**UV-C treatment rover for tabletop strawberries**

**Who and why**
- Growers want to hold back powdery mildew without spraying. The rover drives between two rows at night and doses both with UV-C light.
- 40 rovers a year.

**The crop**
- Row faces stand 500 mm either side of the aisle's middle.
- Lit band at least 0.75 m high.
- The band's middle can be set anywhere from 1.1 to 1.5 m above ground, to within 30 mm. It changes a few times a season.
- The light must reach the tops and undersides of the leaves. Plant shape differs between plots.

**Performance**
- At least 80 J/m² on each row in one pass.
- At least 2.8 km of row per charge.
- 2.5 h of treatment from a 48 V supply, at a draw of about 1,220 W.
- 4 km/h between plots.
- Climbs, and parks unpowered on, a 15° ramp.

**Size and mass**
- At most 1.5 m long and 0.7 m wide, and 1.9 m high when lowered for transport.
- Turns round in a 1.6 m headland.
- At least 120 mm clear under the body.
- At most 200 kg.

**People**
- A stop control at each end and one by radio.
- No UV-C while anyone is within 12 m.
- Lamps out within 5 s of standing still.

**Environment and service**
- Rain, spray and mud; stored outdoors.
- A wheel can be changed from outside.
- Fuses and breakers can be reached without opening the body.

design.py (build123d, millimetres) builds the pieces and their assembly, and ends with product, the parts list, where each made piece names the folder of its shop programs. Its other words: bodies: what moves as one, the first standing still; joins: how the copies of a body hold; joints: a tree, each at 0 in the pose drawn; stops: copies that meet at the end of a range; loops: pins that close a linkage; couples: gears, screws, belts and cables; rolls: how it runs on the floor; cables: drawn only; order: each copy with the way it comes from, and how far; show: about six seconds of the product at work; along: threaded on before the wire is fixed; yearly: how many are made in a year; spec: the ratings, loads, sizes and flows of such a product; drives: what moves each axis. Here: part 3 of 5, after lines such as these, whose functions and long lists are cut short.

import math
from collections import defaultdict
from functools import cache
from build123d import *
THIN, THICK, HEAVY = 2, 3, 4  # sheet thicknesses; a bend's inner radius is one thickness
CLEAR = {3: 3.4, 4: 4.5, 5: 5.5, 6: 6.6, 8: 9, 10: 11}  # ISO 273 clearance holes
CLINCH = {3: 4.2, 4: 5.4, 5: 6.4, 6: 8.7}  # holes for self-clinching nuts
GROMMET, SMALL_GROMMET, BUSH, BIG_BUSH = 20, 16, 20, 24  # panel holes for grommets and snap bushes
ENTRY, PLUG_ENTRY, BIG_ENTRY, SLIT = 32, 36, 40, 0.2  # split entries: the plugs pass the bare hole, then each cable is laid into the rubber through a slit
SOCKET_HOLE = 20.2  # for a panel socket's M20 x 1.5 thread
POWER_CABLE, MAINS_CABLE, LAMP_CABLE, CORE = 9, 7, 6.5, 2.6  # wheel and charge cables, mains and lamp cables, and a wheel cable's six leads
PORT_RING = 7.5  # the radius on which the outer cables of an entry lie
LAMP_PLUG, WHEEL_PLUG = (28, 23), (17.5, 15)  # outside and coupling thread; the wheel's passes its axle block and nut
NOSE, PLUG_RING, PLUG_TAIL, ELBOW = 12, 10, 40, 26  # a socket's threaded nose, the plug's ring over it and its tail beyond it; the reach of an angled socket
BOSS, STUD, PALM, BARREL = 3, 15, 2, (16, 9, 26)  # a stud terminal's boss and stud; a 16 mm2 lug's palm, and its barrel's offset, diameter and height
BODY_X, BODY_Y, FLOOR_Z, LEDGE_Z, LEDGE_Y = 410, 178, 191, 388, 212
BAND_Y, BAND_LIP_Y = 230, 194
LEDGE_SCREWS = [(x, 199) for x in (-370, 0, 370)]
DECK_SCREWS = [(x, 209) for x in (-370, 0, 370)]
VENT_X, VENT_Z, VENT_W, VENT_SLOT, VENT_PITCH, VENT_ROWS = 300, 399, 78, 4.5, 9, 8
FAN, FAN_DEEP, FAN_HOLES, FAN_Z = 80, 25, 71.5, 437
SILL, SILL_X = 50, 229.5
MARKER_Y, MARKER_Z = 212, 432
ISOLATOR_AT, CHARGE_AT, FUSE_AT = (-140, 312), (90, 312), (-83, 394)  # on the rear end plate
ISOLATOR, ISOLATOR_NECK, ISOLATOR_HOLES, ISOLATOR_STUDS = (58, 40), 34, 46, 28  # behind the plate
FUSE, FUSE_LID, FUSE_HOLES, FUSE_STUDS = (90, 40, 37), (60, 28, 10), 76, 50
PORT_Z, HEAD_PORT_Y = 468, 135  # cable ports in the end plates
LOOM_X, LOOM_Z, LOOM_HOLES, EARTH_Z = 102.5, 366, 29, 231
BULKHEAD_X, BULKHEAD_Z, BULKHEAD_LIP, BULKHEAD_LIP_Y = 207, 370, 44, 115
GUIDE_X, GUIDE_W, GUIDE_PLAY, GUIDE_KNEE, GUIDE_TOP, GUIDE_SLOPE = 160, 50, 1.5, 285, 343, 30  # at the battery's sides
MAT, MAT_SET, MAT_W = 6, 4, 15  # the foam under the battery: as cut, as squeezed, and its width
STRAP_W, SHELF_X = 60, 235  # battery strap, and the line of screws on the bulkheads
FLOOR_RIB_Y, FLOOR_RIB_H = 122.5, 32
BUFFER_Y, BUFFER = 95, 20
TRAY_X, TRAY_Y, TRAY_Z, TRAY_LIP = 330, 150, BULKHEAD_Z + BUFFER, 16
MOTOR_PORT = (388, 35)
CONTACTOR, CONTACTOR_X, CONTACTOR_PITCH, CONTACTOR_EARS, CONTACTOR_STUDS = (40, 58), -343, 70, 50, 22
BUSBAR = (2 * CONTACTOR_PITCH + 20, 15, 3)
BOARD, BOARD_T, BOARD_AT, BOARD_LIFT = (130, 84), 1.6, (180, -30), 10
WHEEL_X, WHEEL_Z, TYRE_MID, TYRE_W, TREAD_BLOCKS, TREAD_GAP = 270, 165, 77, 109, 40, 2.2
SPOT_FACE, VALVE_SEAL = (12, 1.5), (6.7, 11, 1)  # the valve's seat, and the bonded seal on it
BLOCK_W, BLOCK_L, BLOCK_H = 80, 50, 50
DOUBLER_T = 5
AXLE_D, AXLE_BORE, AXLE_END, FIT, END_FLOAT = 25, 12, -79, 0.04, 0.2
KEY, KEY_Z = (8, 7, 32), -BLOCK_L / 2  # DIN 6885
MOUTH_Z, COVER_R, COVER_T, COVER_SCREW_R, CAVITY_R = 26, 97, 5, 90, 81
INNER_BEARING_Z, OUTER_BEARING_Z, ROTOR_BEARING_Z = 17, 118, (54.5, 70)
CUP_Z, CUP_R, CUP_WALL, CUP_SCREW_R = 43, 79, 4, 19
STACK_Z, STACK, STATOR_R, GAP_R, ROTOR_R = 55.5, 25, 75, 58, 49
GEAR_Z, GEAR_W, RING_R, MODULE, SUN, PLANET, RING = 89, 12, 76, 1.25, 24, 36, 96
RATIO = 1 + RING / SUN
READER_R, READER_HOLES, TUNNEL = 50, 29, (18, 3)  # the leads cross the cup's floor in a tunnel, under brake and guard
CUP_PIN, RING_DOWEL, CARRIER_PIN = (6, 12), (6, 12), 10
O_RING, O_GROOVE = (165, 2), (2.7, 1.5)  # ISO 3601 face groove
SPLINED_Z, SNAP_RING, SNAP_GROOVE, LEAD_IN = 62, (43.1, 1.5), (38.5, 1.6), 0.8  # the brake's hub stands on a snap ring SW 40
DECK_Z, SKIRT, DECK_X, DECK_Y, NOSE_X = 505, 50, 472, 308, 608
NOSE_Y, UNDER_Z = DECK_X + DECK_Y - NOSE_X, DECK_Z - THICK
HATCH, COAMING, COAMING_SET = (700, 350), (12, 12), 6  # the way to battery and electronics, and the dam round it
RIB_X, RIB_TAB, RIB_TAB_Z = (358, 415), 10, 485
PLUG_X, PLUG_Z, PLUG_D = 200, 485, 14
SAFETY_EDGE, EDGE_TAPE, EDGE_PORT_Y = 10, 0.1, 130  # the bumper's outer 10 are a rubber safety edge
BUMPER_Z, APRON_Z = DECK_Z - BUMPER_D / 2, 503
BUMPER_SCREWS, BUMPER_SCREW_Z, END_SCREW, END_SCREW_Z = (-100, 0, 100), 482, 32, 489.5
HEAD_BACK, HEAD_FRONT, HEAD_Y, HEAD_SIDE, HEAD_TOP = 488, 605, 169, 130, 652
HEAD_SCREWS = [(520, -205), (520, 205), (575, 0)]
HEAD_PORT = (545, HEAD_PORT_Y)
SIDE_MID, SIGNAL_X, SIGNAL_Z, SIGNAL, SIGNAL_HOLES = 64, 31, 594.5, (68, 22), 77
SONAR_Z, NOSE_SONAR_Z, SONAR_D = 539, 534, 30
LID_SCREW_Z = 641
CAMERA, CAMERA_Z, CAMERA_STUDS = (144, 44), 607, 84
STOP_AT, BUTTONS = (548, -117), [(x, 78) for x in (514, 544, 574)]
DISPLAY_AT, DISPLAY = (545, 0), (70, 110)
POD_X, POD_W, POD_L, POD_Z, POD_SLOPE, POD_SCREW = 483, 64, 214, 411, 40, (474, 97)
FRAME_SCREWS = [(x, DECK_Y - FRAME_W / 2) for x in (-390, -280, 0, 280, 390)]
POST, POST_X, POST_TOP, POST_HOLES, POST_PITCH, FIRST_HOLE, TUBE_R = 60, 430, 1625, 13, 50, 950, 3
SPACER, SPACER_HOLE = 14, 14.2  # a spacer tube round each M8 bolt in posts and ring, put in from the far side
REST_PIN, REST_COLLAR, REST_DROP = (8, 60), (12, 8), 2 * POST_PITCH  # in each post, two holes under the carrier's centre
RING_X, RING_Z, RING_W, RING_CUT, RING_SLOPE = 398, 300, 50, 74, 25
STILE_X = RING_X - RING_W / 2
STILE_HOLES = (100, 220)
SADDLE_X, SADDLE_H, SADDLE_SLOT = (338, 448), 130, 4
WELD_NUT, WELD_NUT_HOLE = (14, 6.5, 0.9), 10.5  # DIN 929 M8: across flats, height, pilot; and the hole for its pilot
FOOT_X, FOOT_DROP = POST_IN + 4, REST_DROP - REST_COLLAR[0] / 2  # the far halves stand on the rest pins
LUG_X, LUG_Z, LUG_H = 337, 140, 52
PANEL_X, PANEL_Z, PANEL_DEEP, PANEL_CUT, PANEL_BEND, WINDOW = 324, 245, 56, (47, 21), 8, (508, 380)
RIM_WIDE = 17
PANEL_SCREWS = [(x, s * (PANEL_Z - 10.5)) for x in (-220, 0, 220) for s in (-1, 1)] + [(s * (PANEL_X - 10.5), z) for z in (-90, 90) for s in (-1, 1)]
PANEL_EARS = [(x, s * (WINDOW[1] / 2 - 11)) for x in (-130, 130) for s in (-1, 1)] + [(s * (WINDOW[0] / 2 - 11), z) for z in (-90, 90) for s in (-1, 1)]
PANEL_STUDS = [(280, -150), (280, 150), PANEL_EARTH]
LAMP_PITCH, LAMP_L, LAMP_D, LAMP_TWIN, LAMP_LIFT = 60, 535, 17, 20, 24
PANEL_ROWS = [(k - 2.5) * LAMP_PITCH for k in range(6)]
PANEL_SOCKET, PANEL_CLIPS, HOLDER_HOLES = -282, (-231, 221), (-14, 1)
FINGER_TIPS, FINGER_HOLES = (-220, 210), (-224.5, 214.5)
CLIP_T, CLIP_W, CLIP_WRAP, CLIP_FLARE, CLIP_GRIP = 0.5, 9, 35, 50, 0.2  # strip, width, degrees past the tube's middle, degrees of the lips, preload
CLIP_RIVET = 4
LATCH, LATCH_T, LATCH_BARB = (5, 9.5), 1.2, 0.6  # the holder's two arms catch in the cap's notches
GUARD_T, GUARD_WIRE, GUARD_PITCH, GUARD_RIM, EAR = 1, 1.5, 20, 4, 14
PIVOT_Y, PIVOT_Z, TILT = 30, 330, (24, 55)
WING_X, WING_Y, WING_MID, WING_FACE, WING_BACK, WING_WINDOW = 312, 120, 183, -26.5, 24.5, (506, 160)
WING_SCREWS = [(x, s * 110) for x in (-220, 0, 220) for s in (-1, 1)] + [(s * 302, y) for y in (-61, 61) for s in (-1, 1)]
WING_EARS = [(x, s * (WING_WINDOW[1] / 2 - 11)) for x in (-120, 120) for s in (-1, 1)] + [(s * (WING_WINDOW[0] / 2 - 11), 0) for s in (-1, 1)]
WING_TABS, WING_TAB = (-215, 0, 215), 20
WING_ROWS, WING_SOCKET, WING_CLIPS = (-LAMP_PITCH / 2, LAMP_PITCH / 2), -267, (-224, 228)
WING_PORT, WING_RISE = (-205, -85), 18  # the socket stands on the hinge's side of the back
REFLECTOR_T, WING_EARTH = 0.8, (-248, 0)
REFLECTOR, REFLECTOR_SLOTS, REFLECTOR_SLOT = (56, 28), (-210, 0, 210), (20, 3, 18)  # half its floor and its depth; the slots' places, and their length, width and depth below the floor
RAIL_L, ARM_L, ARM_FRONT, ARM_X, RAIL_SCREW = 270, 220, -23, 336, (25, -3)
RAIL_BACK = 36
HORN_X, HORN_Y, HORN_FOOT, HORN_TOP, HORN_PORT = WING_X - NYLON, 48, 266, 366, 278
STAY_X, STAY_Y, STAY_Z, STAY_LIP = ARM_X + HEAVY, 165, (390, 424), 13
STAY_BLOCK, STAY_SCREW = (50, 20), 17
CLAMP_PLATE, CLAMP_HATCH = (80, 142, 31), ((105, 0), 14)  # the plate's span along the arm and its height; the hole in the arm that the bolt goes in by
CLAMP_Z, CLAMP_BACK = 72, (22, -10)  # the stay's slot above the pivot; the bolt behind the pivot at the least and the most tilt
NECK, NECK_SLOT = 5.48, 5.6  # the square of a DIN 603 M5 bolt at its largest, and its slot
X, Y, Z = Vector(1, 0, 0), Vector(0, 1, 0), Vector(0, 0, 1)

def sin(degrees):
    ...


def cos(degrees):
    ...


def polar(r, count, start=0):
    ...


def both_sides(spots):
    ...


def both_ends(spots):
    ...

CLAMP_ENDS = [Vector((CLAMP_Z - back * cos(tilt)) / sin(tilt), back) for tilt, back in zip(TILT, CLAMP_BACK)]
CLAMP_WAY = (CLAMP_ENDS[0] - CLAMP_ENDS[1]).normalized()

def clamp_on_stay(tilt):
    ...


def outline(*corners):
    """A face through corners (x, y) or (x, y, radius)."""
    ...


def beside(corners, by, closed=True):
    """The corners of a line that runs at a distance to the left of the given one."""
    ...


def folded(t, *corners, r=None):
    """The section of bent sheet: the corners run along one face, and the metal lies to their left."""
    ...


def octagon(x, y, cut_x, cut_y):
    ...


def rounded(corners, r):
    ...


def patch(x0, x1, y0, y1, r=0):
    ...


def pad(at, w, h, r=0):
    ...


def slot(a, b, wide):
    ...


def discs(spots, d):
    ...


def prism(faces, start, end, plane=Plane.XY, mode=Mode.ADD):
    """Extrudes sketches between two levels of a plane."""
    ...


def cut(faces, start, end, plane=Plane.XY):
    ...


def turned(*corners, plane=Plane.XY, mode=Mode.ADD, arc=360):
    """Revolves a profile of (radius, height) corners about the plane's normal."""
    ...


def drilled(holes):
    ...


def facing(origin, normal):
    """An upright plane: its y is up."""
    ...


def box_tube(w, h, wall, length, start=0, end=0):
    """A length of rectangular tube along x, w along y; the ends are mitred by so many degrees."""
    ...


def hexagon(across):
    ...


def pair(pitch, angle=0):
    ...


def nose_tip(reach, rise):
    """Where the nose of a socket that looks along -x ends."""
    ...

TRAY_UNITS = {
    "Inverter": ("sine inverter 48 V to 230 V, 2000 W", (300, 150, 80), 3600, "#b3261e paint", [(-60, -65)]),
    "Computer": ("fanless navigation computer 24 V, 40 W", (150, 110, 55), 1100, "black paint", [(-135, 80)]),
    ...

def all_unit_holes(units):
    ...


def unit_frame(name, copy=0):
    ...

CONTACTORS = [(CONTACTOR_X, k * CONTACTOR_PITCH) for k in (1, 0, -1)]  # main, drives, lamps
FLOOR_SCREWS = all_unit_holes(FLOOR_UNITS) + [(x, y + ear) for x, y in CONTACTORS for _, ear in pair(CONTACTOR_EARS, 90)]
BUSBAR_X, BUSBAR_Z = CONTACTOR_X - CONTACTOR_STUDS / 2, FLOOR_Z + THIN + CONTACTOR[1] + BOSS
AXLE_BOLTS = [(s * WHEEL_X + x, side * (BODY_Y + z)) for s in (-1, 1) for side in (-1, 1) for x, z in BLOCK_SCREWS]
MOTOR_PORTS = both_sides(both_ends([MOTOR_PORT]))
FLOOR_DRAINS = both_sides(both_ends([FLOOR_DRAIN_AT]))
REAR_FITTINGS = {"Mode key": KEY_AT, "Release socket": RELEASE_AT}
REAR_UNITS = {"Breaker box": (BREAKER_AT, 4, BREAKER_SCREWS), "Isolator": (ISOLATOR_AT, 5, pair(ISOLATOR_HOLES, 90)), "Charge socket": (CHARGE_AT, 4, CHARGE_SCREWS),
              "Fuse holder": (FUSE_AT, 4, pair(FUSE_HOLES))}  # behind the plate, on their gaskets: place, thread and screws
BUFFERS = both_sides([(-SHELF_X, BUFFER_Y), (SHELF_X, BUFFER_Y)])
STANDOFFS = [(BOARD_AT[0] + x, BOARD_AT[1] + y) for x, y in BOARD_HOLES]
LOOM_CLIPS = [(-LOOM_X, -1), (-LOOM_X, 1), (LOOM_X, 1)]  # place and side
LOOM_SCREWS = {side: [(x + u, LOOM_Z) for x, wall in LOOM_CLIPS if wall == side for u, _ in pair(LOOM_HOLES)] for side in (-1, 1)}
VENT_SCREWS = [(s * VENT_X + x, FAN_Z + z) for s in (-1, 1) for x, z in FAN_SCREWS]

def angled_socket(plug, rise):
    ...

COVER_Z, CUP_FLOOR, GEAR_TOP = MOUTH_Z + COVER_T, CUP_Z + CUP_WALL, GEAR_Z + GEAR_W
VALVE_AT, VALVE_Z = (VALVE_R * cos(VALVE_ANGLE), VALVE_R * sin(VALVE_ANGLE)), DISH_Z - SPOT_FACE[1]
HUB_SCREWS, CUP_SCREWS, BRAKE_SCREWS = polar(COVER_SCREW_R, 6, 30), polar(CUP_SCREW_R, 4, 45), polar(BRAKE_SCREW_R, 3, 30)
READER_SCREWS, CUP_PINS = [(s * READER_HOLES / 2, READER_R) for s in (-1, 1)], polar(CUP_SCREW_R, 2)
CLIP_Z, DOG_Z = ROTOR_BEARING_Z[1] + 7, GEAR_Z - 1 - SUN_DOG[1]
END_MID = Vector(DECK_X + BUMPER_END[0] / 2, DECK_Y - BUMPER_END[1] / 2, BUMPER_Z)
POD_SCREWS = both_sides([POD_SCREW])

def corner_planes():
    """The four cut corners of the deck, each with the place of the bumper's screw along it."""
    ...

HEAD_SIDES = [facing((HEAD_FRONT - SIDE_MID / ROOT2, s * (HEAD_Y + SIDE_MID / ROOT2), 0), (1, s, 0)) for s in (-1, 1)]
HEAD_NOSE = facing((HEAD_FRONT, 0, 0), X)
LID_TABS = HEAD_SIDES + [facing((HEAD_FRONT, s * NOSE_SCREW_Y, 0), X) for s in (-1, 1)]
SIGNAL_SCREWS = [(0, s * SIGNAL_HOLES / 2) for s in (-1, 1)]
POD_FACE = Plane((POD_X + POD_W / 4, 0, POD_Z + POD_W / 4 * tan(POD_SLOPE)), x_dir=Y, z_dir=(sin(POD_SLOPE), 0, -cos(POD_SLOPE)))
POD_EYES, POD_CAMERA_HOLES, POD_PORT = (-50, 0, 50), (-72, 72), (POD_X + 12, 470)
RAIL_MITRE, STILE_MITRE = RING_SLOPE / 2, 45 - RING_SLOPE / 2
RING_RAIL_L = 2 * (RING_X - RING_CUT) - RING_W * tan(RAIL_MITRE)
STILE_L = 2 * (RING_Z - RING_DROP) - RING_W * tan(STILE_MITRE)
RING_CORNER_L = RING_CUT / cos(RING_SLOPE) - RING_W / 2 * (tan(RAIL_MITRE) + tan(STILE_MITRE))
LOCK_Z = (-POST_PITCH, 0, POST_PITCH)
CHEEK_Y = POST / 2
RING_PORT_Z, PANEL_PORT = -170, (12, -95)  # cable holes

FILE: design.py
RING_RAIL_HOLES = [((-HORN_PORT, RING_W / 2, 0), -Y, PLUG_ENTRY, THIN, False)]
RING_CORNER_HOLES = [((0, 6, POST / 2), -Z, 5, POST, False)]
STILE_DRILLS = [((z, 0, s * POST / 2), Z * -s, d, THIN, False) for s, d in ((-1, CLEAR[8]), (1, SPACER_HOLE)) for z in LOCK_Z]
STILE_DRILLS += [((s * z, 0, POST / 2), -Z, 5, POST, False) for z in STILE_HOLES for s in (-1, 1)]
STILE_PORTS = [((-RING_PORT_Z, 0, POST / 2), -Z, BIG_ENTRY, THIN, False), ((-PANEL_PORT[1], -RING_W / 2, PANEL_PORT[0]), Y, GROMMET, THIN, False)]


@cache
def make_ring_rail():
    with BuildPart() as tube:
        box_tube(RING_W, POST, THIN, RING_RAIL_L, -RAIL_MITRE, RAIL_MITRE)
        drilled(RING_RAIL_HOLES)
    return tube.part


@cache
def make_ring_stile():
    with BuildPart() as tube:
        box_tube(RING_W, POST, THIN, STILE_L, -STILE_MITRE, STILE_MITRE)
        drilled(STILE_DRILLS)
    return tube.part


@cache
def make_cable_stile():
    """The front one, which the lamp cables run in."""
    with BuildPart() as tube:
        add(make_ring_stile())
        drilled(STILE_PORTS)
    return tube.part


@cache
def make_ring_corner():
    with BuildPart() as tube:
        box_tube(RING_W, POST, THIN, RING_CORNER_L, -RAIL_MITRE, STILE_MITRE)
        drilled(RING_CORNER_HOLES)
    return tube.part


def saddle(foot):
    """Ring and post lie between two of these. The U is deeper than the brake can fold: its halves stand 1 apart, and so seat on any tube."""
    y, (inner, outer) = CHEEK_Y + HEAVY, SADDLE_X
    with BuildPart() as half:
        prism(folded(HEAVY, (inner, -0.5), (inner, -y), (outer, -y)), -SADDLE_H / 2, SADDLE_H / 2)
        if foot:
            prism(patch(FOOT_X, outer, 0, foot * FOOT_DROP), CHEEK_Y, y, Plane.XZ)
        fillet([e for e in half.edges().filter_by(Axis.Y) if e.center().X > outer - 1], 10)
        if foot:  # the far half goes with the post, by its weld nuts, and has its slots at the ring's bolts
            cut(discs([(POST_X, z) for z in LOCK_Z], WELD_NUT_HOLE) + [slot((STILE_X - SADDLE_SLOT, z), (STILE_X, z), CLEAR[8]) for z in LOCK_Z], 0, y, Plane.XZ)
        else:
            cut(discs([(STILE_X, z) for z in LOCK_Z], CLEAR[8]) + [slot((POST_X, z), (POST_X + SADDLE_SLOT, z), CLEAR[8]) for z in LOCK_Z], 0, y, Plane.XZ)
    return half.part


@cache
def make_saddle_half():
    return saddle(0)


@cache
def make_front_far_saddle():
    return saddle(-1)


@cache
def make_rear_far_saddle():
    return saddle(1)


@cache
def make_rest_pin():
    """A ball lock pin; its balls are drawn let in."""
    (d, grip), (collar, neck) = REST_PIN, REST_COLLAR
    with BuildPart() as pin:
        turned(*shank(d, grip + d), (collar / 2, 0), (collar / 2, neck), (d / 2, neck), (d / 2, neck + 19, 1), (0, neck + 19))
        prism(pad((0, 0), 40, 15, 7), neck, neck + 15)
    return pin.part


@cache
def make_ring_lug():
    z = LUG_H / 2
    with BuildPart() as lug:
        prism(folded(THICK, (-20, -z), (0, -z), (0, z), (-20, z)), PANEL_X + 2, RING_X - RING_W, Plane.YZ)
        cut(slot((LUG_X - 1.5, 0), (LUG_X + 1.5, 0), CLEAR[6]), 0, THICK, Plane.XZ)  # crosses the ear's slot
    return lug.part


@cache
def make_horn():
    """Stands on the ring: two pivots in its web, and a tongue for the stay's block."""
    web, foot, root, tongue, tip = HORN_X - THICK, 26, 38, STAY_BLOCK[0] / 2, PIVOT_Z + CLAMP_Z + STAY_BLOCK[1] / 2
    with BuildPart() as horn:
        prism(folded(THICK, (HORN_FOOT, -HORN_Y), (HORN_X, -HORN_Y), (HORN_X, HORN_Y), (HORN_FOOT, HORN_Y)), RING_Z, HORN_TOP)
        cut(outline((HORN_FOOT, RING_Z + 20), (HORN_FOOT + 24, RING_Z + 46), (HORN_FOOT + 24, HORN_TOP), (HORN_FOOT, HORN_TOP)), -HORN_Y, HORN_Y, Plane.XZ)
        cut(patch(-foot - THICK, foot + THICK, RING_Z, RING_Z + 3 * THICK), web, HORN_X, Plane.YZ)  # bend reliefs
        prism(folded(THICK, (HORN_FOOT + 2, RING_Z), (HORN_X, RING_Z), (HORN_X, RING_Z + 12)), -foot, foot, Plane.XZ)
        prism(outline((-root, HORN_TOP), (root, HORN_TOP), (tongue, tip, 3), (-tongue, tip, 3)), web, HORN_X, Plane.YZ)
        cut(discs([(-PIVOT_Y, PIVOT_Z), (PIVOT_Y, PIVOT_Z)], 8.3), web, HORN_X, Plane.YZ)
        cut(discs([(s * STAY_SCREW, PIVOT_Z + CLAMP_Z) for s in (-1, 1)], CLINCH[5]), web, HORN_X, Plane.YZ)
        cut(discs([(HORN_PORT, 0)], PLUG_ENTRY + 6), RING_Z, RING_Z + THICK)
    return horn.part


STAY_BLOCK_L = STAY_X - HORN_X
STAY_BLOCK_HOLES = [((STAY_BLOCK_L / 2, s * STAY_SCREW, 0), -X, CLEAR[5], STAY_BLOCK_L, False) for s in (-1, 1)]


@cache
def make_stay_block():
    """Carries the stay past the wings' arms, and takes a hand's push on one wing."""
    with BuildPart() as block:
        Box(STAY_BLOCK_L, *STAY_BLOCK)
        drilled(STAY_BLOCK_HOLES)
    return block.part


@cache
def make_stay():
    (low, high), z = STAY_Z, PIVOT_Z + CLAMP_Z
    with BuildPart() as stay:
        prism(folded(THIN, (STAY_X + STAY_LIP, high), (STAY_X, high), (STAY_X, low), (STAY_X + STAY_LIP, low)), -STAY_Y, STAY_Y, Plane.XZ)
        slots = [slot((s * (clamp_on_stay(TILT[1]) - 1), z), (s * (clamp_on_stay(TILT[0]) + 1), z), CLEAR[5]) for s in (-1, 1)]
        cut(slots + discs([(-STAY_SCREW, z), (STAY_SCREW, z)], CLEAR[5]), STAY_X, STAY_X + THIN, Plane.YZ)
    return stay.part


# ---------------------------------------------------------------- lamp panels: x along the lamps, z toward the back
def panel_plan(x, y, inset=0):
    """A panel's outline, or a line so far inside it."""
    return rounded(beside(octagon(x, y, *PANEL_CUT), inset), max(PANEL_BEND + THIN - inset, 4))


def panel_wall(x, y):
    """Half of a panel's wall, from the middle of one end to the middle of the other."""
    return folded(THIN, (x, 0), *octagon(x, y, *PANEL_CUT)[1:5], (-x, 0), r=PANEL_BEND)


def ear_pads(ears, size):
    """Tabs that reach from a window's edge to the guard's screws."""
    return [pad((x + math.copysign(5, x), y), EAR + 10, EAR, 2) if abs(x) > size[0] / 2 - EAR else pad((x, y + math.copysign(5, y)), EAR, EAR + 10, 2) for x, y in ears]


def window(size, ears, low):
    cut(pad((0, 0), *size, 4), low, low + THIN)
    prism(ear_pads(ears, size), low, low + THIN)
    cut(discs(ears, CLINCH[3]), low, low + THIN)


def guard(size, ears):
    inner = [s - 2 * GUARD_RIM + GUARD_WIRE for s in size]
    counts = [round(s / GUARD_PITCH) for s in inner]
    steps = [s / n for s, n in zip(inner, counts)]
    cells = [((i - (counts[0] - 1) / 2) * steps[0], (j - (counts[1] - 1) / 2) * steps[1]) for i in range(counts[0]) for j in range(counts[1])]
    tab = lambda cell: [pad(spot, EAR, EAR) for spot in ears if all(abs(a - b) < (EAR + step - GUARD_WIRE) / 2 for a, b, step in zip(spot, cell, steps))]
    openings = [pad(cell, steps[0] - GUARD_WIRE, steps[1] - GUARD_WIRE) - tab(cell) for cell in cells]
    wires = [f.outer_wire() for opening in openings for f in opening.faces() if f.area > 40] + [f.outer_wire() for f in discs(ears, CLEAR[3])]
    with BuildPart() as mesh:
        prism(Face(pad((0, 0), *size, 4).outer_wire(), wires), 0, GUARD_T)
    return mesh.part


PANEL_FACE = PANEL_DEEP / 2 - THIN
PANEL_HOLDER_SCREWS = [(PANEL_SOCKET + x, y) for y in PANEL_ROWS for x in HOLDER_HOLES]
PANEL_CLIP_SCREWS = [(x, y) for y in PANEL_ROWS for x in PANEL_CLIPS]
WING_HOLDER_SCREWS = [(WING_SOCKET + x, y) for y in WING_ROWS for x in HOLDER_HOLES]
WING_CLIP_SCREWS = [(x, y) for y in WING_ROWS for x in WING_CLIPS]
WING_RIM = WING_FACE + THIN


@cache
def make_centre_wall():
    with BuildPart() as wall:
        prism(panel_wall(PANEL_X, PANEL_Z), -PANEL_FACE, PANEL_FACE)
        cut(discs([(-PANEL_PORT[1], PANEL_PORT[0])], GROMMET), -PANEL_X, THIN - PANEL_X, Plane.YZ)
    return wall.part


@cache
def make_centre_face():
    with BuildPart() as face:
        prism(panel_plan(PANEL_X, PANEL_Z), 0, THIN)
        window(WINDOW, PANEL_EARS, 0)
        cut(discs(PANEL_HOLDER_SCREWS, CLEAR[3]) + discs(PANEL_STUDS, 4), 0, THIN)
    return face.part


@cache
def make_centre_lid():
    """The far face comes off to change the lamps."""
    with BuildPart() as lid:
        prism(panel_plan(PANEL_X, PANEL_Z), 0, THIN)
        window(WINDOW, PANEL_EARS, 0)
        cut(discs(PANEL_SCREWS, CLEAR[3]), 0, THIN)
    return lid.part


@cache
def make_centre_rim():
    """Stitch welded to the walls from behind, before the face goes on."""
    with BuildPart() as rim:
        prism(panel_plan(PANEL_X, PANEL_Z, THIN), 0, THICK)
        cut([panel_plan(PANEL_X, PANEL_Z, THIN + RIM_WIDE), *discs(PANEL_SCREWS, 3)], 0, THICK)
    return rim.part


@cache
def make_centre_ear():
    with BuildPart() as ear:
        prism(outline((PANEL_X, -18), (LUG_X + 8, -18, 3), (LUG_X + 8, 18, 3), (PANEL_X, 18)), 0, THICK)
        cut(slot((LUG_X, -1.5), (LUG_X, 1.5), CLEAR[6]), 0, THICK)
    return ear.part


@cache
def make_lamp_frame():
    """Lies behind the face; its fingers carry the lamp clips."""
    x, y = WINDOW[0] / 2 + 3, WINDOW[1] / 2 + 3
    with BuildPart() as frame:
        prism(pad((0, 0), 606, 2 * y + 24, 10), 0, THIN)
        cut(pad((0, 0), 2 * x, 2 * y, 4), 0, THIN)
        prism([patch(*span, row - 7, row + 7, 2) for row in PANEL_ROWS for span in ((-x - 5, FINGER_TIPS[0]), (FINGER_TIPS[1], x + 5))], 0, THIN)
        cut(discs([(spare, row) for row in PANEL_ROWS for spare in FINGER_HOLES], 3), 0, THIN)
        cut(discs(PANEL_HOLDER_SCREWS + PANEL_CLIP_SCREWS, CLEAR[3]) + discs(PANEL_STUDS, CLEAR[4]) + discs(PANEL_EARS[4:], 7.5), 0, THIN)
    return frame.part


@cache
def make_centre_guard():
    return guard(WINDOW, PANEL_EARS)


@cache
def make_wing_guard():
    return guard(WING_WINDOW, WING_EARS)

def wing_tabs():
    return [pad((x, s * (WING_Y - THIN)), WING_TAB, 2 * THIN) for x in WING_TABS for s in (-1, 1)]


@cache
def make_wing_wall():
    with BuildPart() as wall:
        prism(panel_wall(WING_X, WING_Y), WING_FACE - 0.5, WING_FACE - 0.5 + PANEL_DEEP)
        cut([pad((x, z + t / 2), WING_TAB + 0.2, t + 0.2) for x in WING_TABS for z, t in ((WING_RIM, THICK), (WING_BACK, THIN))], -WING_Y, THIN - WING_Y, Plane.XZ)
        cut(discs([RAIL_SCREW], CLINCH[5]), -WING_X, WING_X, Plane.YZ)
    return wall.part


@cache
def make_wing_back():
    """Two of the four lie the other way up."""
    with BuildPart() as back:
        prism([panel_plan(WING_X, WING_Y, THIN), *wing_tabs()], 0, THIN)
        spans = [(-250, -118, 1), (WING_PORT[0] + 25, -118, -1), *[(a, b, s) for a, b in ((-98, 98), (118, 250)) for s in (-1, 1)]]
        vents = [slot((a, s * 88), (b, s * 88), 2.5) for a, b, s in spans]
        cut(vents + discs(WING_HOLDER_SCREWS + WING_CLIP_SCREWS, CLEAR[3]) + discs([WING_PORT], SOCKET_HOLE) + discs([WING_EARTH], 4), 0, THIN)
    return back.part


@cache
def make_wing_rim():
    with BuildPart() as rim:
        prism([panel_plan(WING_X, WING_Y, THIN), *wing_tabs()], 0, THICK)
        cut([panel_plan(WING_X, WING_Y, RIM_WIDE), *discs(WING_SCREWS, 3)], 0, THICK)
    return rim.part


@cache
def make_wing_bezel():
    with BuildPart() as bezel:
        prism(panel_plan(WING_X, WING_Y, THIN + 0.6), 0, THIN)
        window(WING_WINDOW, WING_EARS, 0)
        cut(discs(WING_SCREWS, CLEAR[3]), 0, THIN)
    return bezel.part


@cache
def make_reflector():
    (floor, deep), (length, wide, below) = REFLECTOR, REFLECTOR_SLOT
    with BuildPart() as reflector:
        prism(folded(REFLECTOR_T, (floor + deep, -deep), (floor, 0), (-floor, 0), (-floor - deep, -deep), r=THIN), -287, 287, Plane.YZ)
        cut(discs(WING_HOLDER_SCREWS + WING_CLIP_SCREWS, CLEAR[3]) + discs([WING_EARTH], CLEAR[4]), -REFLECTOR_T, 0)
        for s in (-1, 1):
            side = Plane((0, s * (floor + below), -below), x_dir=X, z_dir=(0, s, 1))
            cut([slot((x - (length - wide) / 2, 0), (x + (length - wide) / 2, 0), wide) for x in REFLECTOR_SLOTS], -1, 1, side)
    return reflector.part


RAIL_HOLES = [(WING_MID + s * RAIL_SCREW[0], RAIL_SCREW[1]) for s in (-1, 1)]


@cache
def make_left_rail():
    """The angle next to the panel."""
    with BuildPart() as rail:
        prism(folded(HEAVY, (ARM_X, RAIL_BACK), (WING_X, RAIL_BACK), (WING_X, -14), r=5), -RAIL_L, 14, Plane.XZ)
        cut(outline((-14, 10), (2, 20), (2, RAIL_BACK), (-14, RAIL_BACK)), WING_X, ARM_X, Plane.YZ)
        cut(discs([(0, 0)], 8.3) + discs(RAIL_HOLES, CLEAR[5]), WING_X, WING_X + HEAVY, Plane.YZ)
    return rail.part


@cache
def make_left_arm():
    """The outer angle; the clamp plate is welded to its flange."""
    x, back = WING_X + HEAVY, 22
    with BuildPart() as arm:
        prism(folded(HEAVY, (x, back), (x, ARM_FRONT), (ARM_X, ARM_FRONT), r=5), -ARM_L, 12, Plane.XZ)
        cut(outline((-12, 10), (0, back), (-12, back)), x, ARM_X, Plane.YZ)
        cut(discs([CLAMP_HATCH[0]], CLAMP_HATCH[1]) + discs([(0, 0)], 8.3) + discs(RAIL_HOLES, CLEAR[5]), x, x + HEAVY, Plane.YZ)
    return arm.part


@cache
def make_clamp_plate():
    """Lies flat on the stay. The bolt's square neck runs in its slot, whose ends are the wing's stops."""
    near, far, top = CLAMP_PLATE
    ends = [tuple(end + CLAMP_WAY * (s * NECK / 2))[:2] for end, s in zip(CLAMP_ENDS, (1, -1))]
    with BuildPart() as plate:
        prism(outline((near, ARM_FRONT), (far, ARM_FRONT), (far, top, 5), (near, top, 5)), 0, HEAVY, Plane.YZ)
        cut(outline(*beside(ends, NECK_SLOT / 2, False), *beside(ends[::-1], NECK_SLOT / 2, False)), 0, HEAVY, Plane.YZ)
    return plate.part


@cache
def make_right_rail():
    with BuildPart() as rail:
        add(make_left_rail().mirror(Plane.YZ))
    return rail.part


@cache
def make_right_arm():
    with BuildPart() as arm:
        add(make_left_arm().mirror(Plane.YZ))
    return arm.part


LAMP_PINS = [(y, LAMP_LIFT) for y in (-14.5, -3.5, 3.5, 14.5)]  # IEC 60061 cap 2G11


@cache
def make_lamp_base():
    with BuildPart() as base:
        prism(pad((0, LAMP_LIFT), 44, 23, 8), 0, 24, Plane.YZ)
        prism(discs(LAMP_PINS, 2.4), -6.8, 0, Plane.YZ)
        cut([patch(*LATCH, s * (22 - LATCH_BARB - 0.2), s * 23) for s in (-1, 1)], LAMP_LIFT - 8, LAMP_LIFT + 8)
    return base.part


@cache
def make_lamp_tube():
    with BuildPart() as tube:
        for s in (-1, 1):
            turned((0, 24), (LAMP_D / 2, 24), (LAMP_D / 2, LAMP_L, 4), (0, LAMP_L), plane=Plane.YZ.shift_origin((0, s * LAMP_TWIN / 2, LAMP_LIFT)))
        prism(discs([(LAMP_L - 16, LAMP_LIFT)], 9), -LAMP_TWIN / 2, LAMP_TWIN / 2, Plane.XZ)  # the bridge between the two limbs
    return tube.part


@cache
def make_lamp_holder():
    """A lamp pushes the latch arms apart on its way in; two fingers spread them to free it."""
    inner, outer, catch, tip = 22.5, 22.5 + LATCH_T, LATCH[0] + 0.1, LATCH[1] - 0.5
    arm = [(-20, 22), (-12, 22), (-12, inner), (catch, inner), (catch, 22 - LATCH_BARB), (catch + 0.7, 22 - LATCH_BARB), (tip, inner), (tip, outer), (-20, outer)]
    with BuildPart() as holder:
        prism(outline((-20, 0), (7, 0), (7, 11), (0, 11), (0, LAMP_LIFT + 10), (-20, LAMP_LIFT + 10)), -22, 22, Plane.XZ)
        prism([outline(*[(x, s * y) for x, y in arm]) for s in (-1, 1)], LAMP_LIFT - 3, LAMP_LIFT + 3)
        cut(discs(LAMP_PINS, 2.4), -7.5, 0, Plane.YZ)
        cut(discs([(x, 0) for x in HOLDER_HOLES], 3), 0, 8)
    return holder.part


@cache
def make_lamp_clip():
    """Its jaws close 1.7 a side over the tubes and are drawn into the glass; flared lips lead the lamp in."""
    centres, span = [(s * (LAMP_TWIN / 2 - CLIP_GRIP), LAMP_LIFT) for s in (-1, 1)], (-CLIP_W / 2, CLIP_W / 2)
    spoke = lambda r: Vector(centres[1]) + Vector(cos(CLIP_WRAP), sin(CLIP_WRAP)) * r
    lip = [tuple(spoke(LAMP_D / 2) + Vector(cos(CLIP_FLARE), sin(CLIP_FLARE)) * reach)[:2] for reach in (4, 0)]
    with BuildPart() as clip:
        prism(slot(*centres, LAMP_D + 2 * CLIP_T), *span, Plane.YZ)
        cut(outline(*centres, tuple(spoke(LAMP_D))[:2], (-spoke(LAMP_D).X, spoke(LAMP_D).Y)), *span, Plane.YZ)
        prism([outline(*[(s * y, z) for y, z in lip + beside(lip, CLIP_T, False)[::-1]]) for s in (-1, 1)], *span, Plane.YZ)
        cut(slot(*centres, LAMP_D), *span, Plane.YZ)
        cut(discs([(0, 0)], CLIP_RIVET), 0, LAMP_LIFT)
    return clip.part


@cache
def make_clip_foot():
    """The strip comes riveted to it."""
    seat = LAMP_LIFT - LAMP_D / 2 - CLIP_T
    with BuildPart() as foot:
        prism(patch(-5, 5, 0, seat), -CLIP_W / 2, CLIP_W / 2, Plane.YZ)
        prism(discs([(0, 0)], CLIP_RIVET), seat, seat + CLIP_T)
        prism(discs([(0, 0)], CLIP_RIVET + 2), seat + CLIP_T, seat + CLIP_T + 1)
        cut(discs([(0, 0)], 3), 0, 9)
    return foot.part


@cache
def make_wing_socket():
    return angled_socket(LAMP_PLUG, WING_RISE)


# ---------------------------------------------------------------- standard fasteners
BUTTON_HEAD = {3: (5.7, 1.65, 2), 4: (7.6, 2.2, 2.5), 5: (9.5, 2.75, 3), 6: (10.5, 3.3, 4), 8: (14, 4.4, 5)}  # diameter, height, key
CAP_HEAD = {5: (8.5, 5, 4), 6: (10, 6, 5), 8: (13, 8, 6), 10: (16, 10, 8)}
NUT = {4: (7, 3.2, 5), 5: (8, 4.7, 6.2), 6: (10, 5.2, 7), 8: (13, 6.8, 9.2), 20: (30, 18, 24)}  # across flats, height, height with insert
FLANGE_NUT = {6: (10, 6, 14.2), 8: (13, 8, 17.9)}  # across flats, height, flange
PANEL_NUT = {19: (22, 2.5), 20: (24, 4), 22: (26, 3), 30: (35, 3)}
CLINCH_BODY = {3: (6.3, 1.5), 5: (8.7, 2), 6: (11, 4)}


def shank(d, length):
    tip = min(0.12 * d, 0.6)
    return [(0, -length), (d / 2 - tip, -length), (d / 2, tip - length), (d / 2, 0)]


@cache
def make_screw(standard, d, length):
    wide, high, key = {"ISO7380": BUTTON_HEAD, "ISO4762": CAP_HEAD, "TAPPING": {4.2: (8, 3.4, 2.5)}}[standard][d]
    crown = [(wide / 2, 0.9 * high), (0.45 * wide, high)] if standard == "ISO4762" else [(wide / 2, 0.15 * high), (0.42 * wide, 0.55 * high), (0.62 * key, high)]
    with BuildPart() as screw:
        turned(*shank(d, length), (wide / 2, 0), *crown, (0, high))
        cut(hexagon(key), 0.45 * high, high)
    return screw.part


@cache
def make_carriage_bolt():
    """DIN 603 M5 x 16."""
    with BuildPart() as bolt:
        turned(*shank(5, 16), (6.5, 0), (6.5, 0.5), (3, 3, 6), (0, 3))
        prism(pad((0, 0), NECK, NECK), -3.5, 0)
    return bolt.part


@cache
def make_weld_stud():
    """ISO 13918 PT M5 x 12."""
    with BuildPart() as stud:
        turned((0, 0), (3.25, 0), (3.25, 1), (2.5, 1), (2.5, 11.5), (2, 12), (0, 12))
    return stud.part


@cache
def make_nut(d, across, high, insert=0):
    with BuildPart() as nut:
        prism(hexagon(across), 0, high)
        if insert:
            turned((0, high), (0.47 * across, high), (0.4 * across, insert), (0, insert))
        cut(discs([(0, 0)], d), 0, high + insert)
    return nut.part


@cache
def make_flange_nut(d):
    across, high, flange = FLANGE_NUT[d]
    with BuildPart() as nut:
        add(make_nut(d, across, high))
        turned((d / 2, 0), (flange / 2, 0), (flange / 2, 1.1), (d / 2, 2.5))
    return nut.part


@cache
def make_weld_nut():
    across, high, pilot = WELD_NUT
    with BuildPart() as nut:
        add(make_nut(8, across, high))
        turned((4, -pilot), (WELD_NUT_HOLE / 2 - 0.05, -pilot), (WELD_NUT_HOLE / 2 - 0.05, 0), (4, 0))
    return nut.part


@cache
def make_clinch_nut(d):
    wide, high = CLINCH_BODY[d]
    with BuildPart() as nut:
        turned((d / 2, -0.9), (CLINCH[d] / 2, -0.9), (CLINCH[d] / 2, 0), (wide / 2, 0), (wide / 2, high), (d / 2, high))
    return nut.part


@cache
def make_pin(d, length):
    with BuildPart() as pin:
        turned((0, 0), (d / 2 - 0.4, 0), (d / 2, 0.4), (d / 2, length - 0.4), (d / 2 - 0.4, length), (0, length))
    return pin.part


@cache
def make_pull_dowel():
    """DIN 7979 D, m6 in a reamed hole, with medium retaining compound: an M4 screw draws it out again."""
    d, length = RING_DOWEL
    with BuildPart() as dowel:
        add(make_pin(d, length))
        cut(discs([(0, 0)], 4), length - 6, length)
    return dowel.part


@cache
def make_spring_pin():
    """ISO 8752, as fitted."""
    d, length = CUP_PIN
    with BuildPart() as pin:
        add(make_pin(d, length))
        cut([*discs([(0, 0)], d - 2.4), patch(-0.4, 0.4, 0, d)], 0, length)
    return pin.part


def grommet(hole, wall, high, bores, slits=()):
    """slits: the radius at which each begins, and its angle."""
    r = hole / 2
    with BuildPart() as rubber:
        turned((0, high), (r + 2, high, 0.8), (r + 2, 0), (r, 0), (r, -wall), (r + 0.8, -wall), (r - 0.8, -wall - 2), (0, -wall - 2))
        cut(bores, -wall - 2, high)
        for start, angle in slits:
            cut(Rot(0, 0, angle) * patch(start, hole, -SLIT / 2, SLIT / 2), -wall - 2, high)
    return rubber.part


@cache
def make_grommet():
    return grommet(GROMMET, THIN, 2, discs([(0, 0)], GROMMET - 5))


@cache
def make_split_grommet(hole, bore):
    return grommet(hole, THICK, 2, discs([(0, 0)], bore), [(0, 0)])


def entry(hole, wall, middle, outer, count, start=0):
    """One cable in the middle and a ring of them round it. The middle one goes in first, through its neighbour's slit."""
    slits = [(PORT_RING * (k > 0), start + 360 * k / count) for k in range(count)]
    return grommet(hole, wall, 3, discs([(0, 0)], middle) + discs(polar(PORT_RING, count, start), outer), slits)


@cache
def make_cable_entry():
    return entry(ENTRY, THIN, 5, 4, 4)


@cache
def make_head_entry():
    return entry(ENTRY, THIN, 5, 4, 5, 270)


@cache
def make_lamp_entry(wall):
    return entry(BIG_ENTRY, wall, LAMP_CABLE, LAMP_CABLE, 6)


@cache
def make_rail_entry():
    return grommet(PLUG_ENTRY, THIN, 3, discs(pair(LAMP_CABLE + 2, 90), LAMP_CABLE), [(LAMP_CABLE / 2, 90), (LAMP_CABLE / 2, 270)])


@cache
def make_snap_bush(hole, wall, flange=1.5):
    r = hole / 2
    with BuildPart() as bush:
        turned((r - 1.5, 1.5, 0.7), (r + flange, 1.5), (r + flange, 0), (r - 0.1, 0), (r - 0.1, -wall), (r + 0.5, -wall), (r - 0.7, -wall - 2.5), (r - 1.5, -wall - 2.5))
        cut(patch(0, hole, -1.8, 1.8), -wall - 2.5, 1.5)  # split, so that it springs in
    return bush.part


# ---------------------------------------------------------------- where each copy goes, and in which order
PLACES, BODIES, JOINS, JOINTS, LOOPS, STOPS, COUPLES, DRIVES, ROLLING = defaultdict(list), {"chassis": []}, [], [], [], [], [], [], []
HERE, LUGS = Location(), {}
ENDS = (Rot(0, 0, 180), HERE)  # front, rear
FLIPS = (HERE, Rot(0, 0, 180), Rot(180, 0, 0), Rot(0, 180, 0))


def figures(vector):
    return [round(v, 4) + 0 for v in vector]


def level(spots, z, plane=Plane.XY):
    return [plane.from_local_coords((x, y, z)) for x, y in spots]


class Bench:
    """A sub-assembly. It places copies in its own frame, and keeps the order in which they go on."""

    def __init__(self, name, frame=HERE, body="chassis"):
        self.name, self.frame, self.body, self.steps = name, frame, body, []

    def point(self, at):
        return figures((self.frame * Pos(at)).position)

    def way(self, way):
        return figures((self.frame * Pos(way)).position - self.frame.position)

    def copy(self, piece, place=HERE, body=None):
        PLACES[piece].append(self.frame * place)
        name = f"{piece}-{len(PLACES[piece])}"
        BODIES.setdefault(body or self.body, []).append(name)
        return name

    def step(self, copies, *moves):
        """The moves lead from the copies' place outward."""
        if len(moves) > 1:
            self.steps.append({"put": copies, "path": [self.way(m) for m in moves]})
        else:
            self.steps.append({"put": copies, **({"from": self.way(moves[0].normalized()), "travel": round(moves[0].length, 1)} if moves else {})})

    def put(self, piece, places, *moves, join=None, to=(), body=None):
        copies = [self.copy(piece, place, body) for place in (places if isinstance(places, list) else [places])]
        self.step(copies, *moves)
        JOINS.extend([copy, other, join] for copy in copies for other in to)
        return copies

    def fit(self, piece, spots, move, **more):
        """Screws, nuts and the like: their z points the way they come from."""
        return self.put(piece, [Plane(spot, z_dir=move).location for spot in spots], move, **more)

    def unit(self, pieces, place, *moves, bodies=None):
        copies = [self.copy(piece, place, body) for piece, body in zip(pieces, bodies or [None] * len(pieces))]
        self.step(copies, *moves)
        return copies

    def take(self, other, *moves):
        self.steps.append({"group": other.name, "steps": other.steps})
        self.step([f"@{other.name}"], *moves)


def fit_lug(bench, stud, way, toward, d=6):
    """A cable's lug and its nut, on a stud that points that way. Gives the place where the cable leaves."""
    seat, moves = Plane(stud, x_dir=toward, z_dir=way), (way * 30, Z * 250)
    bench.put(f"Cable lug M{d}", seat.location, *moves)
    bench.put(f"Terminal nut M{d}", seat.offset(PALM).location, *moves)
    return seat.from_local_coords((BARREL[0], 0, BARREL[2]))


def build_power(rover):
    """What stands on the tub's floor and hangs on its rear plate."""
    for copy, s in enumerate((-1, 1)):  # in under the bulkhead's lip
        rover.put("Motor driver", unit_frame("Motor driver", copy), Z * 20, X * (s * 50), Z * 300)
    for name in ("Precharge unit", "Converter"):
        rover.put(name, unit_frame(name), Z * 320)
    rover.put("Contactor", [Pos(x, y, FLOOR_Z + THIN) for x, y in CONTACTORS], Z * 320)
    rover.fit("Screw M4x10", level(FLOOR_SCREWS, FLOOR_Z), Z * -15)
    rover.put("Busbar", Pos(BUSBAR_X, 0, BUSBAR_Z + BUSBAR[2] / 2) * Rot(0, 0, 90), Z * 30)
    rover.fit("Terminal nut M6", [(BUSBAR_X, y, BUSBAR_Z + BUSBAR[2]) for _, y in CONTACTORS], Z * 20)
    LUGS["Contactor"] = [fit_lug(rover, (BUSBAR_X + CONTACTOR_STUDS, y, BUSBAR_Z), Z, X) for _, y in CONTACTORS]
    for piece, at in REAR_FITTINGS.items():
        rover.put(piece, facing((BODY_X, *at), X).location, X * 55)
        rover.fit("Panel nut M22", [(BODY_X - THIN, *at)], X * -50)
    for piece, (at, d, spots) in REAR_UNITS.items():
        rover.put(piece, facing((BODY_X - THIN, *at), X).location, X * -25, Z * 250)
        rover.fit(f"Screw M{d}x10", level(spots, 0, facing((BODY_X, *at), X)), X * 15)
        if piece == "Isolator":
            back = facing((BODY_X - THIN - ISOLATOR[1] - BOSS, *at), X)
            LUGS[piece] = [fit_lug(rover, stud, -X, stud - back.origin, 8) for stud in level(pair(ISOLATOR_STUDS, 90), 0, back)]
    LUGS["Fuse holder"] = [fit_lug(rover, stud, -X, -Z) for stud in level(pair(FUSE_STUDS), -FUSE[2] - BOSS, facing((BODY_X - THIN, *FUSE_AT), X))]


def wheel_socket(x, y):
    """It hangs under the floor and looks toward its axle."""
    return Plane((x, y, FLOOR_Z), x_dir=X * math.copysign(1, x), z_dir=-Z).location


def wheel_plug(frame):
    x, y = (math.copysign(size, at) for size, at in zip(MOTOR_PORT, frame.position))
    return wheel_socket(x, y) * nose_tip(ELBOW, FLOOR_Z - WHEEL_Z).location


def build_body(rover):
    tub = rover.put("Tub", HERE)
    front = rover.put("Front plate", Pos(-BODY_X, 0, 0), X * -20, join="weld", to=tub)
    rear = rover.put("Rear plate", Pos(BODY_X - THIN, 0, 0), X * 20, join="weld", to=tub)
    walls = []
    for name, frame in zip(("front", "rear"), ENDS):
        wall = Bench(f"{name} bulkhead", frame)
        sheet = wall.put("Bulkhead", HERE, join="weld", to=tub)
        wall.fit("Clinch nut M6", level([(SHELF_X, y) for y in (-BUFFER_Y, 0, BUFFER_Y)], BULKHEAD_Z - THIN), Z * -10, join="press", to=sheet)
        rover.take(wall, Z * 320)
        walls.append(sheet)
    for frame, plate, wall in zip(ENDS, (front, rear), walls):
        rover.put("Floor rib", [frame * Pos(0, s * FLOOR_RIB_Y, FLOOR_Z + THIN) for s in (-1, 1)], Z * 320, join="weld", to=tub + plate + wall)
    rover.put("Sill", [Pos(0, s * (BODY_Y - SILL / 2), FLOOR_Z - SILL / 2) for s in (-1, 1)], Z * -30, join="weld", to=tub)
    rover.put("Battery guide", [frame * Pos(s * GUIDE_X, 0, 0) for frame in ENDS for s in (-1, 1)], Z * 320, join="weld", to=tub)
    rover.fit("Drain valve", level(FLOOR_DRAINS, FLOOR_Z), Z * -15, join="snap", to=tub)
    for s, plate in zip((-1, 1), (front, rear)):
        for piece, y in (("Cable entry", 0), ("Head entry", s * HEAD_PORT_Y)):
            rover.put(piece, facing((s * BODY_X, y, PORT_Z), X * s).location, X * (s * 15), join="snap", to=plate)
        rover.put("Marker lamp", [facing((s * BODY_X, y, MARKER_Z), X * s).location for y in (-MARKER_Y, MARKER_Y)], X * (s * 20))
        rover.fit("Thin nut M8", [(s * (BODY_X - THIN), y, MARKER_Z) for y in (-MARKER_Y, MARKER_Y)], X * (-s * 15))
    rover.put("Wheel socket", [wheel_socket(*port) for port in MOTOR_PORTS], Z * -25)
    rover.fit("Panel nut M20", level(MOTOR_PORTS, FLOOR_Z + THIN), Z * 25)
    rover.put("Axle block", [frame for frame, _ in WHEELS], Z * -30)  # blocks and doublers are bedded on liquid gasket
    rover.put("Doubler", [Pos(x * WHEEL_X, s * BODY_Y, FLOOR_Z + THIN) * Rot(0, 0, 90 - 90 * s) for x in (-1, 1) for s in (-1, 1)], Z * 320)
    rover.fit("Cap screw M10x25", level(AXLE_BOLTS, FLOOR_Z + THIN + DOUBLER_T), Z * 40)
    build_power(rover)
    rover.put("Loom clip", [facing((x, side * (BODY_Y - THIN), LOOM_Z), Y * -side).location for x, side in LOOM_CLIPS], Z * 160)
    rover.fit("Screw M4x10", level(LOOM_SCREWS[1], -BODY_Y, Plane.XZ), Y * 15)
    rover.fit("Screw M4x10", level(LOOM_SCREWS[-1] + [(0, EARTH_Z)], BODY_Y, Plane.XZ), Y * -15)
    rover.fit("Lock nut M4", [(0, THIN - BODY_Y, EARTH_Z)], Y * 15)  # earth stud
    rover.put("Battery mat", Pos(0, 0, FLOOR_Z + THIN), Z * 320, join="glue", to=tub)
    pack = Pos(0, 0, FLOOR_Z + THIN + MAT_SET)
    rover.step([rover.copy("Battery", pack), *[rover.copy("Battery handle", pack * turn) for turn in ENDS]], Z * 320)
    rover.put("Battery strap", Pos(0, 0, BULKHEAD_Z), Z * 150)
    rover.fit("Screw M6x16", level([(-SHELF_X, 0), (SHELF_X, 0)], BULKHEAD_Z + THIN), Z * 25)
    rover.fit("Tray buffer", level(BUFFERS, BULKHEAD_Z), Z * 20)

    tray = Bench("electronics tray")
    sheet = tray.put("Tray", Pos(0, 0, TRAY_Z))
    tray.fit("Standoff", level(STANDOFFS, TRAY_Z), Z * 15, join="press", to=sheet)
    for name in TRAY_UNITS:
        tray.put(name, unit_frame(name), Z * 90)
    tray.fit("Screw M4x10", level(all_unit_holes(TRAY_UNITS), TRAY_Z), Z * -15)
    tray.put("Control board", Pos(*BOARD_AT, TRAY_Z + BOARD_LIFT), Z * 80)
    tray.fit("Screw M3x6", level(STANDOFFS, TRAY_Z + BOARD_LIFT + BOARD_T), Z * 12)
    rover.take(tray, Z * 130)
    rover.fit("Screw M6x8", level(BUFFERS, TRAY_Z + THIN), Z * 15)

    for side, frame in zip(("left", "right"), ENDS):  # the bands, and the deck on them, are bedded on sealant
        band = Bench(f"{side} band", frame)
        sheet = band.put("Band", HERE)
        band.fit("Clinch nut M5", level(LEDGE_SCREWS, LEDGE_Z + THIN), Z * 10, join="press", to=sheet)
        band.fit("Clinch nut M6", level(DECK_SCREWS, UNDER_Z - THIN), Z * -10, join="press", to=sheet)
        band.put("Filter fan", facing((VENT_X, BAND_Y - THIN, FAN_Z), -Y).location, Y * -60)
        band.put("Exit filter", facing((-VENT_X, BAND_Y - THIN, FAN_Z), -Y).location, Y * -60)
        band.fit("Screw M4x10", [(x, BAND_Y, z) for x, z in VENT_SCREWS], Y * 15)
        rover.take(band, Vector(band.way(Y)) * 70)
    rover.fit("Screw M5x10", level(both_sides(LEDGE_SCREWS), LEDGE_Z - THIN), Z * -15)


WHEELS = [(facing((x * WHEEL_X, s * BODY_Y, WHEEL_Z), Y * s).location, f"{end} {side}") for x, end in ((-1, "front"), (1, "rear")) for s, side in ((-1, "left"), (1, "right"))]


def build_wheel(rover, frame, name):
    wheel, rotor = f"{name} wheel", f"{name} rotor"
    hub = Bench(f"{name} hub", frame)
    axle = hub.put("Axle", HERE)

    can = Bench(f"{name} stator cup", frame)
    cup = can.put("Stator cup", HERE)
    stator = can.put("Stator", Pos(0, 0, STACK_Z), Z * 60, join="glue", to=cup)
    can.put("Encoder reader", HERE, Z * -15)
    can.put("Lead guard", HERE, Z * 60)
    can.fit("Screw M3x12", level(READER_SCREWS, CUP_FLOOR + TUNNEL[1]), Z * 65)
    hub.take(can, Z * 95)
    hub.fit("Cap screw M5x12", level(CUP_SCREWS, CUP_FLOOR), Z * 100)
    hub.fit("Cup pin", level(CUP_PINS, CUP_FLOOR - CUP_PIN[1]), Z * 100, join="press", to=cup + axle)
    hub.unit(["Brake body", "Brake disc"], HERE, Z * 90, bodies=[None, rotor])
    hub.fit("Screw M4x10", level(BRAKE_SCREWS, CUP_Z), Z * -15)

    drum = Bench(f"{name} rotor sleeve", frame, rotor)
    sleeve = drum.put("Rotor sleeve", HERE)
    magnets = drum.put("Rotor", Pos(0, 0, STACK_Z), Z * -35, join="glue", to=sleeve)
    for z, move in zip(ROTOR_BEARING_Z, (Z * -15, Z * 25)):
        inner, outer = drum.unit(["Rotor bearing inner", "Rotor bearing outer"], Pos(0, 0, z), move, bodies=["chassis", None])
        JOINS.extend([[inner, *axle, "press"], [outer, *sleeve, "press"]])  # all four inner rings stand still, and are only a push fit
    splined = drum.put("Brake hub", HERE, Z * -35)[0]
    drum.put("Snap ring", Pos(0, 0, SPLINED_Z - SNAP_RING[1]), Z * -15, join="snap", to=sleeve)
    hub.take(drum, Z * 85)  # with the brake released, turning, until the splines drop in and the bearings meet their shoulder
    hub.put("Circlip", Pos(0, 0, CLIP_Z), Z * 60, join="snap", to=axle)
    sun, carrier, _ = hub.unit(["Sun gear", "Planet carrier", "Ring gear"], HERE, Z * 60, bodies=[rotor, wheel, None])
    for s in (-1, 1):
        hub.fit("Ring dowel", [(s * (CUP_R - RING_DOWEL[1]), 0, GEAR_Z + GEAR_W / 2)], X * (s * 15), join="press", to=cup)

    rim = Bench(f"{name} rim", frame, wheel)
    shell = rim.put("Wheel shell", HERE)
    inner, outer = rim.unit(["Outer bearing inner", "Outer bearing outer"], Pos(0, 0, OUTER_BEARING_Z), Z * -110, bodies=["chassis", None])
    rim.put("Valve seal", Pos(*VALVE_AT, VALVE_Z), Z * 45)
    rim.put("Valve", Pos(*VALVE_AT, VALVE_Z + VALVE_SEAL[2]), Z * 45)
    hub.take(rim, Z * 110)
    # The outer bearing centres the shell, which is turned until the carrier's pins drop in. Flats and dogs carry the rotor's torque; retaining compound takes up their play
    JOINS.extend([[splined, *sleeve, "glue"], [sun, *sleeve, "glue"], [inner, *axle, "press"], [outer, *shell, "press"]])

    lid = Bench(f"{name} hub cover", frame, wheel)
    cover = lid.put("Hub cover", HERE)
    inner, outer = lid.unit(["Inner bearing inner", "Inner bearing outer"], Pos(0, 0, INNER_BEARING_Z), Z * 25, bodies=["chassis", None])
    lid.put("Shaft seal", Pos(0, 0, 8.5), Z * -15, join="press", to=cover)
    lid.put("Encoder ring", Pos(0, 0, COVER_Z), Z * 10, join="glue", to=cover)
    lid.put("Cover O-ring", Pos(0, 0, COVER_Z - O_GROOVE[1] / 2), Z * 10)
    hub.take(lid, Z * -120)
    JOINS.extend([[inner, *axle, "press"], [outer, *cover, "press"]])
    hub.fit("Cap screw M5x16", level(HUB_SCREWS, MOUTH_Z), Z * -25, body=wheel)
    hub.put("Seal sleeve", HERE, Z * -100)
    hub.put("Cable seal", Pos(0, 0, AXLE_END), Z * -20, join="press", to=axle)
    hub.put("Axle key", Plane((AXLE_D / 2 - 4, 0, KEY_Z), x_dir=Z, z_dir=X).location, X * 15)
    tyre = hub.put("Tyre", Pos(0, 0, TYRE_MID), Z * 120, join="press", to=shell, body=wheel)

    outward = Vector(hub.way(Z))
    rover.take(hub, outward * 140)
    rover.fit("Axle washer", [hub.point((0, 0, -BLOCK_L))], outward * -31)
    rover.fit("Axle nut", [hub.point((0, 0, -BLOCK_L - 3))], outward * -28)
    rover.put("Wheel plug", wheel_plug(frame), X * math.copysign(15, -frame.position.X))  # moulded onto the wheel's cable

    axis = {"type": "hinge", "on": "chassis", "at": hub.point((0, 0, TYRE_MID)), "axis": [0, 1, 0]}
    JOINTS.extend([{"name": wheel, "moves": wheel, **axis}, {"name": rotor, "moves": rotor, **axis}])
    COUPLES.append({"follows": rotor, "drive": wheel, "ratio": RATIO, "between": [sun, carrier], "unit": True})
    DRIVES.append({"joint": wheel, "by": stator + magnets, "rated": 40, "peak": 80, "speed": 480, "brake": True})  # 9 N m x 5, less losses; 18 N m at the 35 A that the driver allows
    ROLLING.append([wheel, *tyre])

def build_head(name, frame):
    head = Bench(f"{name} head", frame)
    shell = head.put("Head shell", HERE)
    floor = Bench(f"{name} head back", frame)
    back = floor.put("Head back", HERE, join="weld", to=shell)
    floor.fit("Clinch nut M6", level(HEAD_SCREWS, DECK_Z + THIN), Z * 10, join="press", to=back)
    head.take(floor, Z * -160)
    studs = [(-CAMERA_STUDS, CAMERA_Z), (CAMERA_STUDS, CAMERA_Z)]
    head.fit("Stud M4x10", level(studs, 0, HEAD_NOSE), X * -15, join="press", to=shell)
    for piece, plane, z in (("Safety sonar", HEAD_NOSE, NOSE_SONAR_Z), *[("Sonar", side, SONAR_Z) for side in HEAD_SIDES]):
        head.fit(piece, level([(0, z)], 0, plane), plane.z_dir * 35)
        head.fit("Panel nut M30", level([(0, z)], -THIN, plane), plane.z_dir * -30)
    head.put("Depth camera", HEAD_NOSE.location * Pos(0, CAMERA_Z), X * -15, Z * 80)
    head.fit("Lock nut M4", level(studs, -THIN - 2, HEAD_NOSE), X * -12)
    for side in HEAD_SIDES:
        head.put("Signal lamp", [side.location * Pos(s * SIGNAL_X, SIGNAL_Z) for s in (-1, 1)], side.z_dir * -4, Z * 110)
        head.fit("Black screw M3x6", level([(s * SIGNAL_X, SIGNAL_Z + z) for s in (-1, 1) for _, z in SIGNAL_SCREWS], 0, side), side.z_dir * 12)

    top, face = Bench(f"{name} control panel", frame), HEAD_TOP + THICK
    lid = top.put("Head lid", HERE)
    for side in LID_TABS:
        top.fit("Clinch nut M3", level([(0, LID_SCREW_Z)], -2 * THIN, side), side.z_dir * -10, join="press", to=lid)
    top.put("Head fascia", HERE, Z * 10)
    top.put("Display", Pos(*DISPLAY_AT, HEAD_TOP), Z * 25, join="glue", to=lid)  # on its own sealing tape
    top.unit(["Stop button", "Stop mushroom"], Pos(*STOP_AT, face), Z * 55)
    top.fit("Panel nut M22", level([STOP_AT], HEAD_TOP - THIN), Z * -45)
    top.fit("Push button", level(BUTTONS, face), Z * 30)
    top.fit("Panel nut M19", level(BUTTONS, HEAD_TOP - THIN), Z * -25)
    head.take(top, Z * 50)
    for side in LID_TABS:
        head.fit("Screw M3x6", level([(0, LID_SCREW_Z)], 0, side), side.z_dir * 12)
    return head


def build_bumper(name, frame):
    bumper = Bench(f"{name} bumper", frame)
    tube = bumper.put("Bumper tube", HERE)
    block = Pos(END_MID)
    bumper.put("Left bumper end", block, Z * 35, join="weld", to=tube)
    bumper.put("Right bumper end", Pos(0, 0, 2 * BUMPER_Z) * Rot(180, 0, 0) * block, Z * 35, join="weld", to=tube)
    plate = Bench(f"{name} apron", frame)
    apron = plate.put("Bumper apron", HERE, join="weld", to=tube)
    plate.fit("Clinch nut M6", [(NOSE_X + THIN, y, BUMPER_SCREW_Z) for y in BUMPER_SCREWS], X * 10, join="press", to=apron)
    bumper.take(plate, Z * 45)
    bumper.put("Bumper loop", HERE, Z * -45, join="weld", to=apron)
    bumper.put("Safety edge", HERE, X * 30, join="glue", to=tube)
    return bumper


def build_deck(rover):
    deck = Bench("deck")
    sheet = deck.put("Deck", HERE)
    for side, frame in zip((-1, 1), ENDS):
        deck.put("Deck rib", [frame * Pos(s * x, 0, 0) for x in RIB_X for s in (-1, 1)], Y * (-side * 6), Z * -60, join="weld", to=sheet)
    deck.fit("Clinch nut M6", level(both_sides(FRAME_SCREWS), UNDER_Z), Z * -10, join="press", to=sheet)
    coaming = deck.put("Hatch coaming", Pos(0, 0, DECK_Z), Z * 10, join="glue", to=sheet)
    deck.put("Hatch seal", Pos(0, 0, DECK_Z + COAMING[1]), Z * 10, join="glue", to=coaming)
    deck.fit("Large snap bush", level(both_ends([HEAD_PORT]), UNDER_Z), Z * -15, join="snap", to=sheet)
    for s in (-1, 1):
        deck.fit("Skirt plug", [(x, s * DECK_Y, PLUG_Z) for x in (-PLUG_X, PLUG_X)], Y * (s * 12), join="press", to=sheet)
        deck.fit("Small grommet", [(s * NOSE_X, s * EDGE_PORT_Y, PORT_Z)], X * (s * 12), join="snap", to=sheet)
    for s, name, frame in zip((-1, 1), ("front", "rear"), ENDS):
        deck.take(build_bumper(name, frame), X * (s * 150))
        deck.fit("Screw M6x16", [(s * (NOSE_X - THICK), y, BUMPER_SCREW_Z) for y in BUMPER_SCREWS], X * (-s * 22))
    for plane, along in corner_planes():
        deck.fit("Screw M6x16", level([(along, END_SCREW_Z)], -THICK, plane), plane.z_dir * -22)
    for name, frame in zip(("front", "rear"), ENDS):
        pod = Bench(f"{name} pod", frame)
        case = pod.put("Camera pod", HERE)
        pod.put("Floor camera", POD_FACE.location * Pos(0, 0, -THICK), POD_FACE.z_dir * -3, Z * 90)
        pod.fit("Screw M3x8", level([(y, 0) for y in POD_CAMERA_HOLES], 0, POD_FACE), POD_FACE.z_dir * 12)
        pod.fit("Small grommet", [(POD_PORT[0], POD_L / 2, POD_PORT[1])], Y * 12, join="snap", to=case)
        deck.take(pod, Z * -100)
    deck.fit("Pod screw", level(both_ends(POD_SCREWS), DECK_Z), Z * 20)
    for name, frame in zip(("front", "rear"), ENDS):
        deck.take(build_head(name, frame), Z * 30)
    deck.fit("Screw M6x16", level(both_ends(HEAD_SCREWS), UNDER_Z), Z * -22)
    rover.take(deck, Z * 110)
    rover.fit("Screw M6x16", level(both_sides(DECK_SCREWS), DECK_Z), Z * 22)
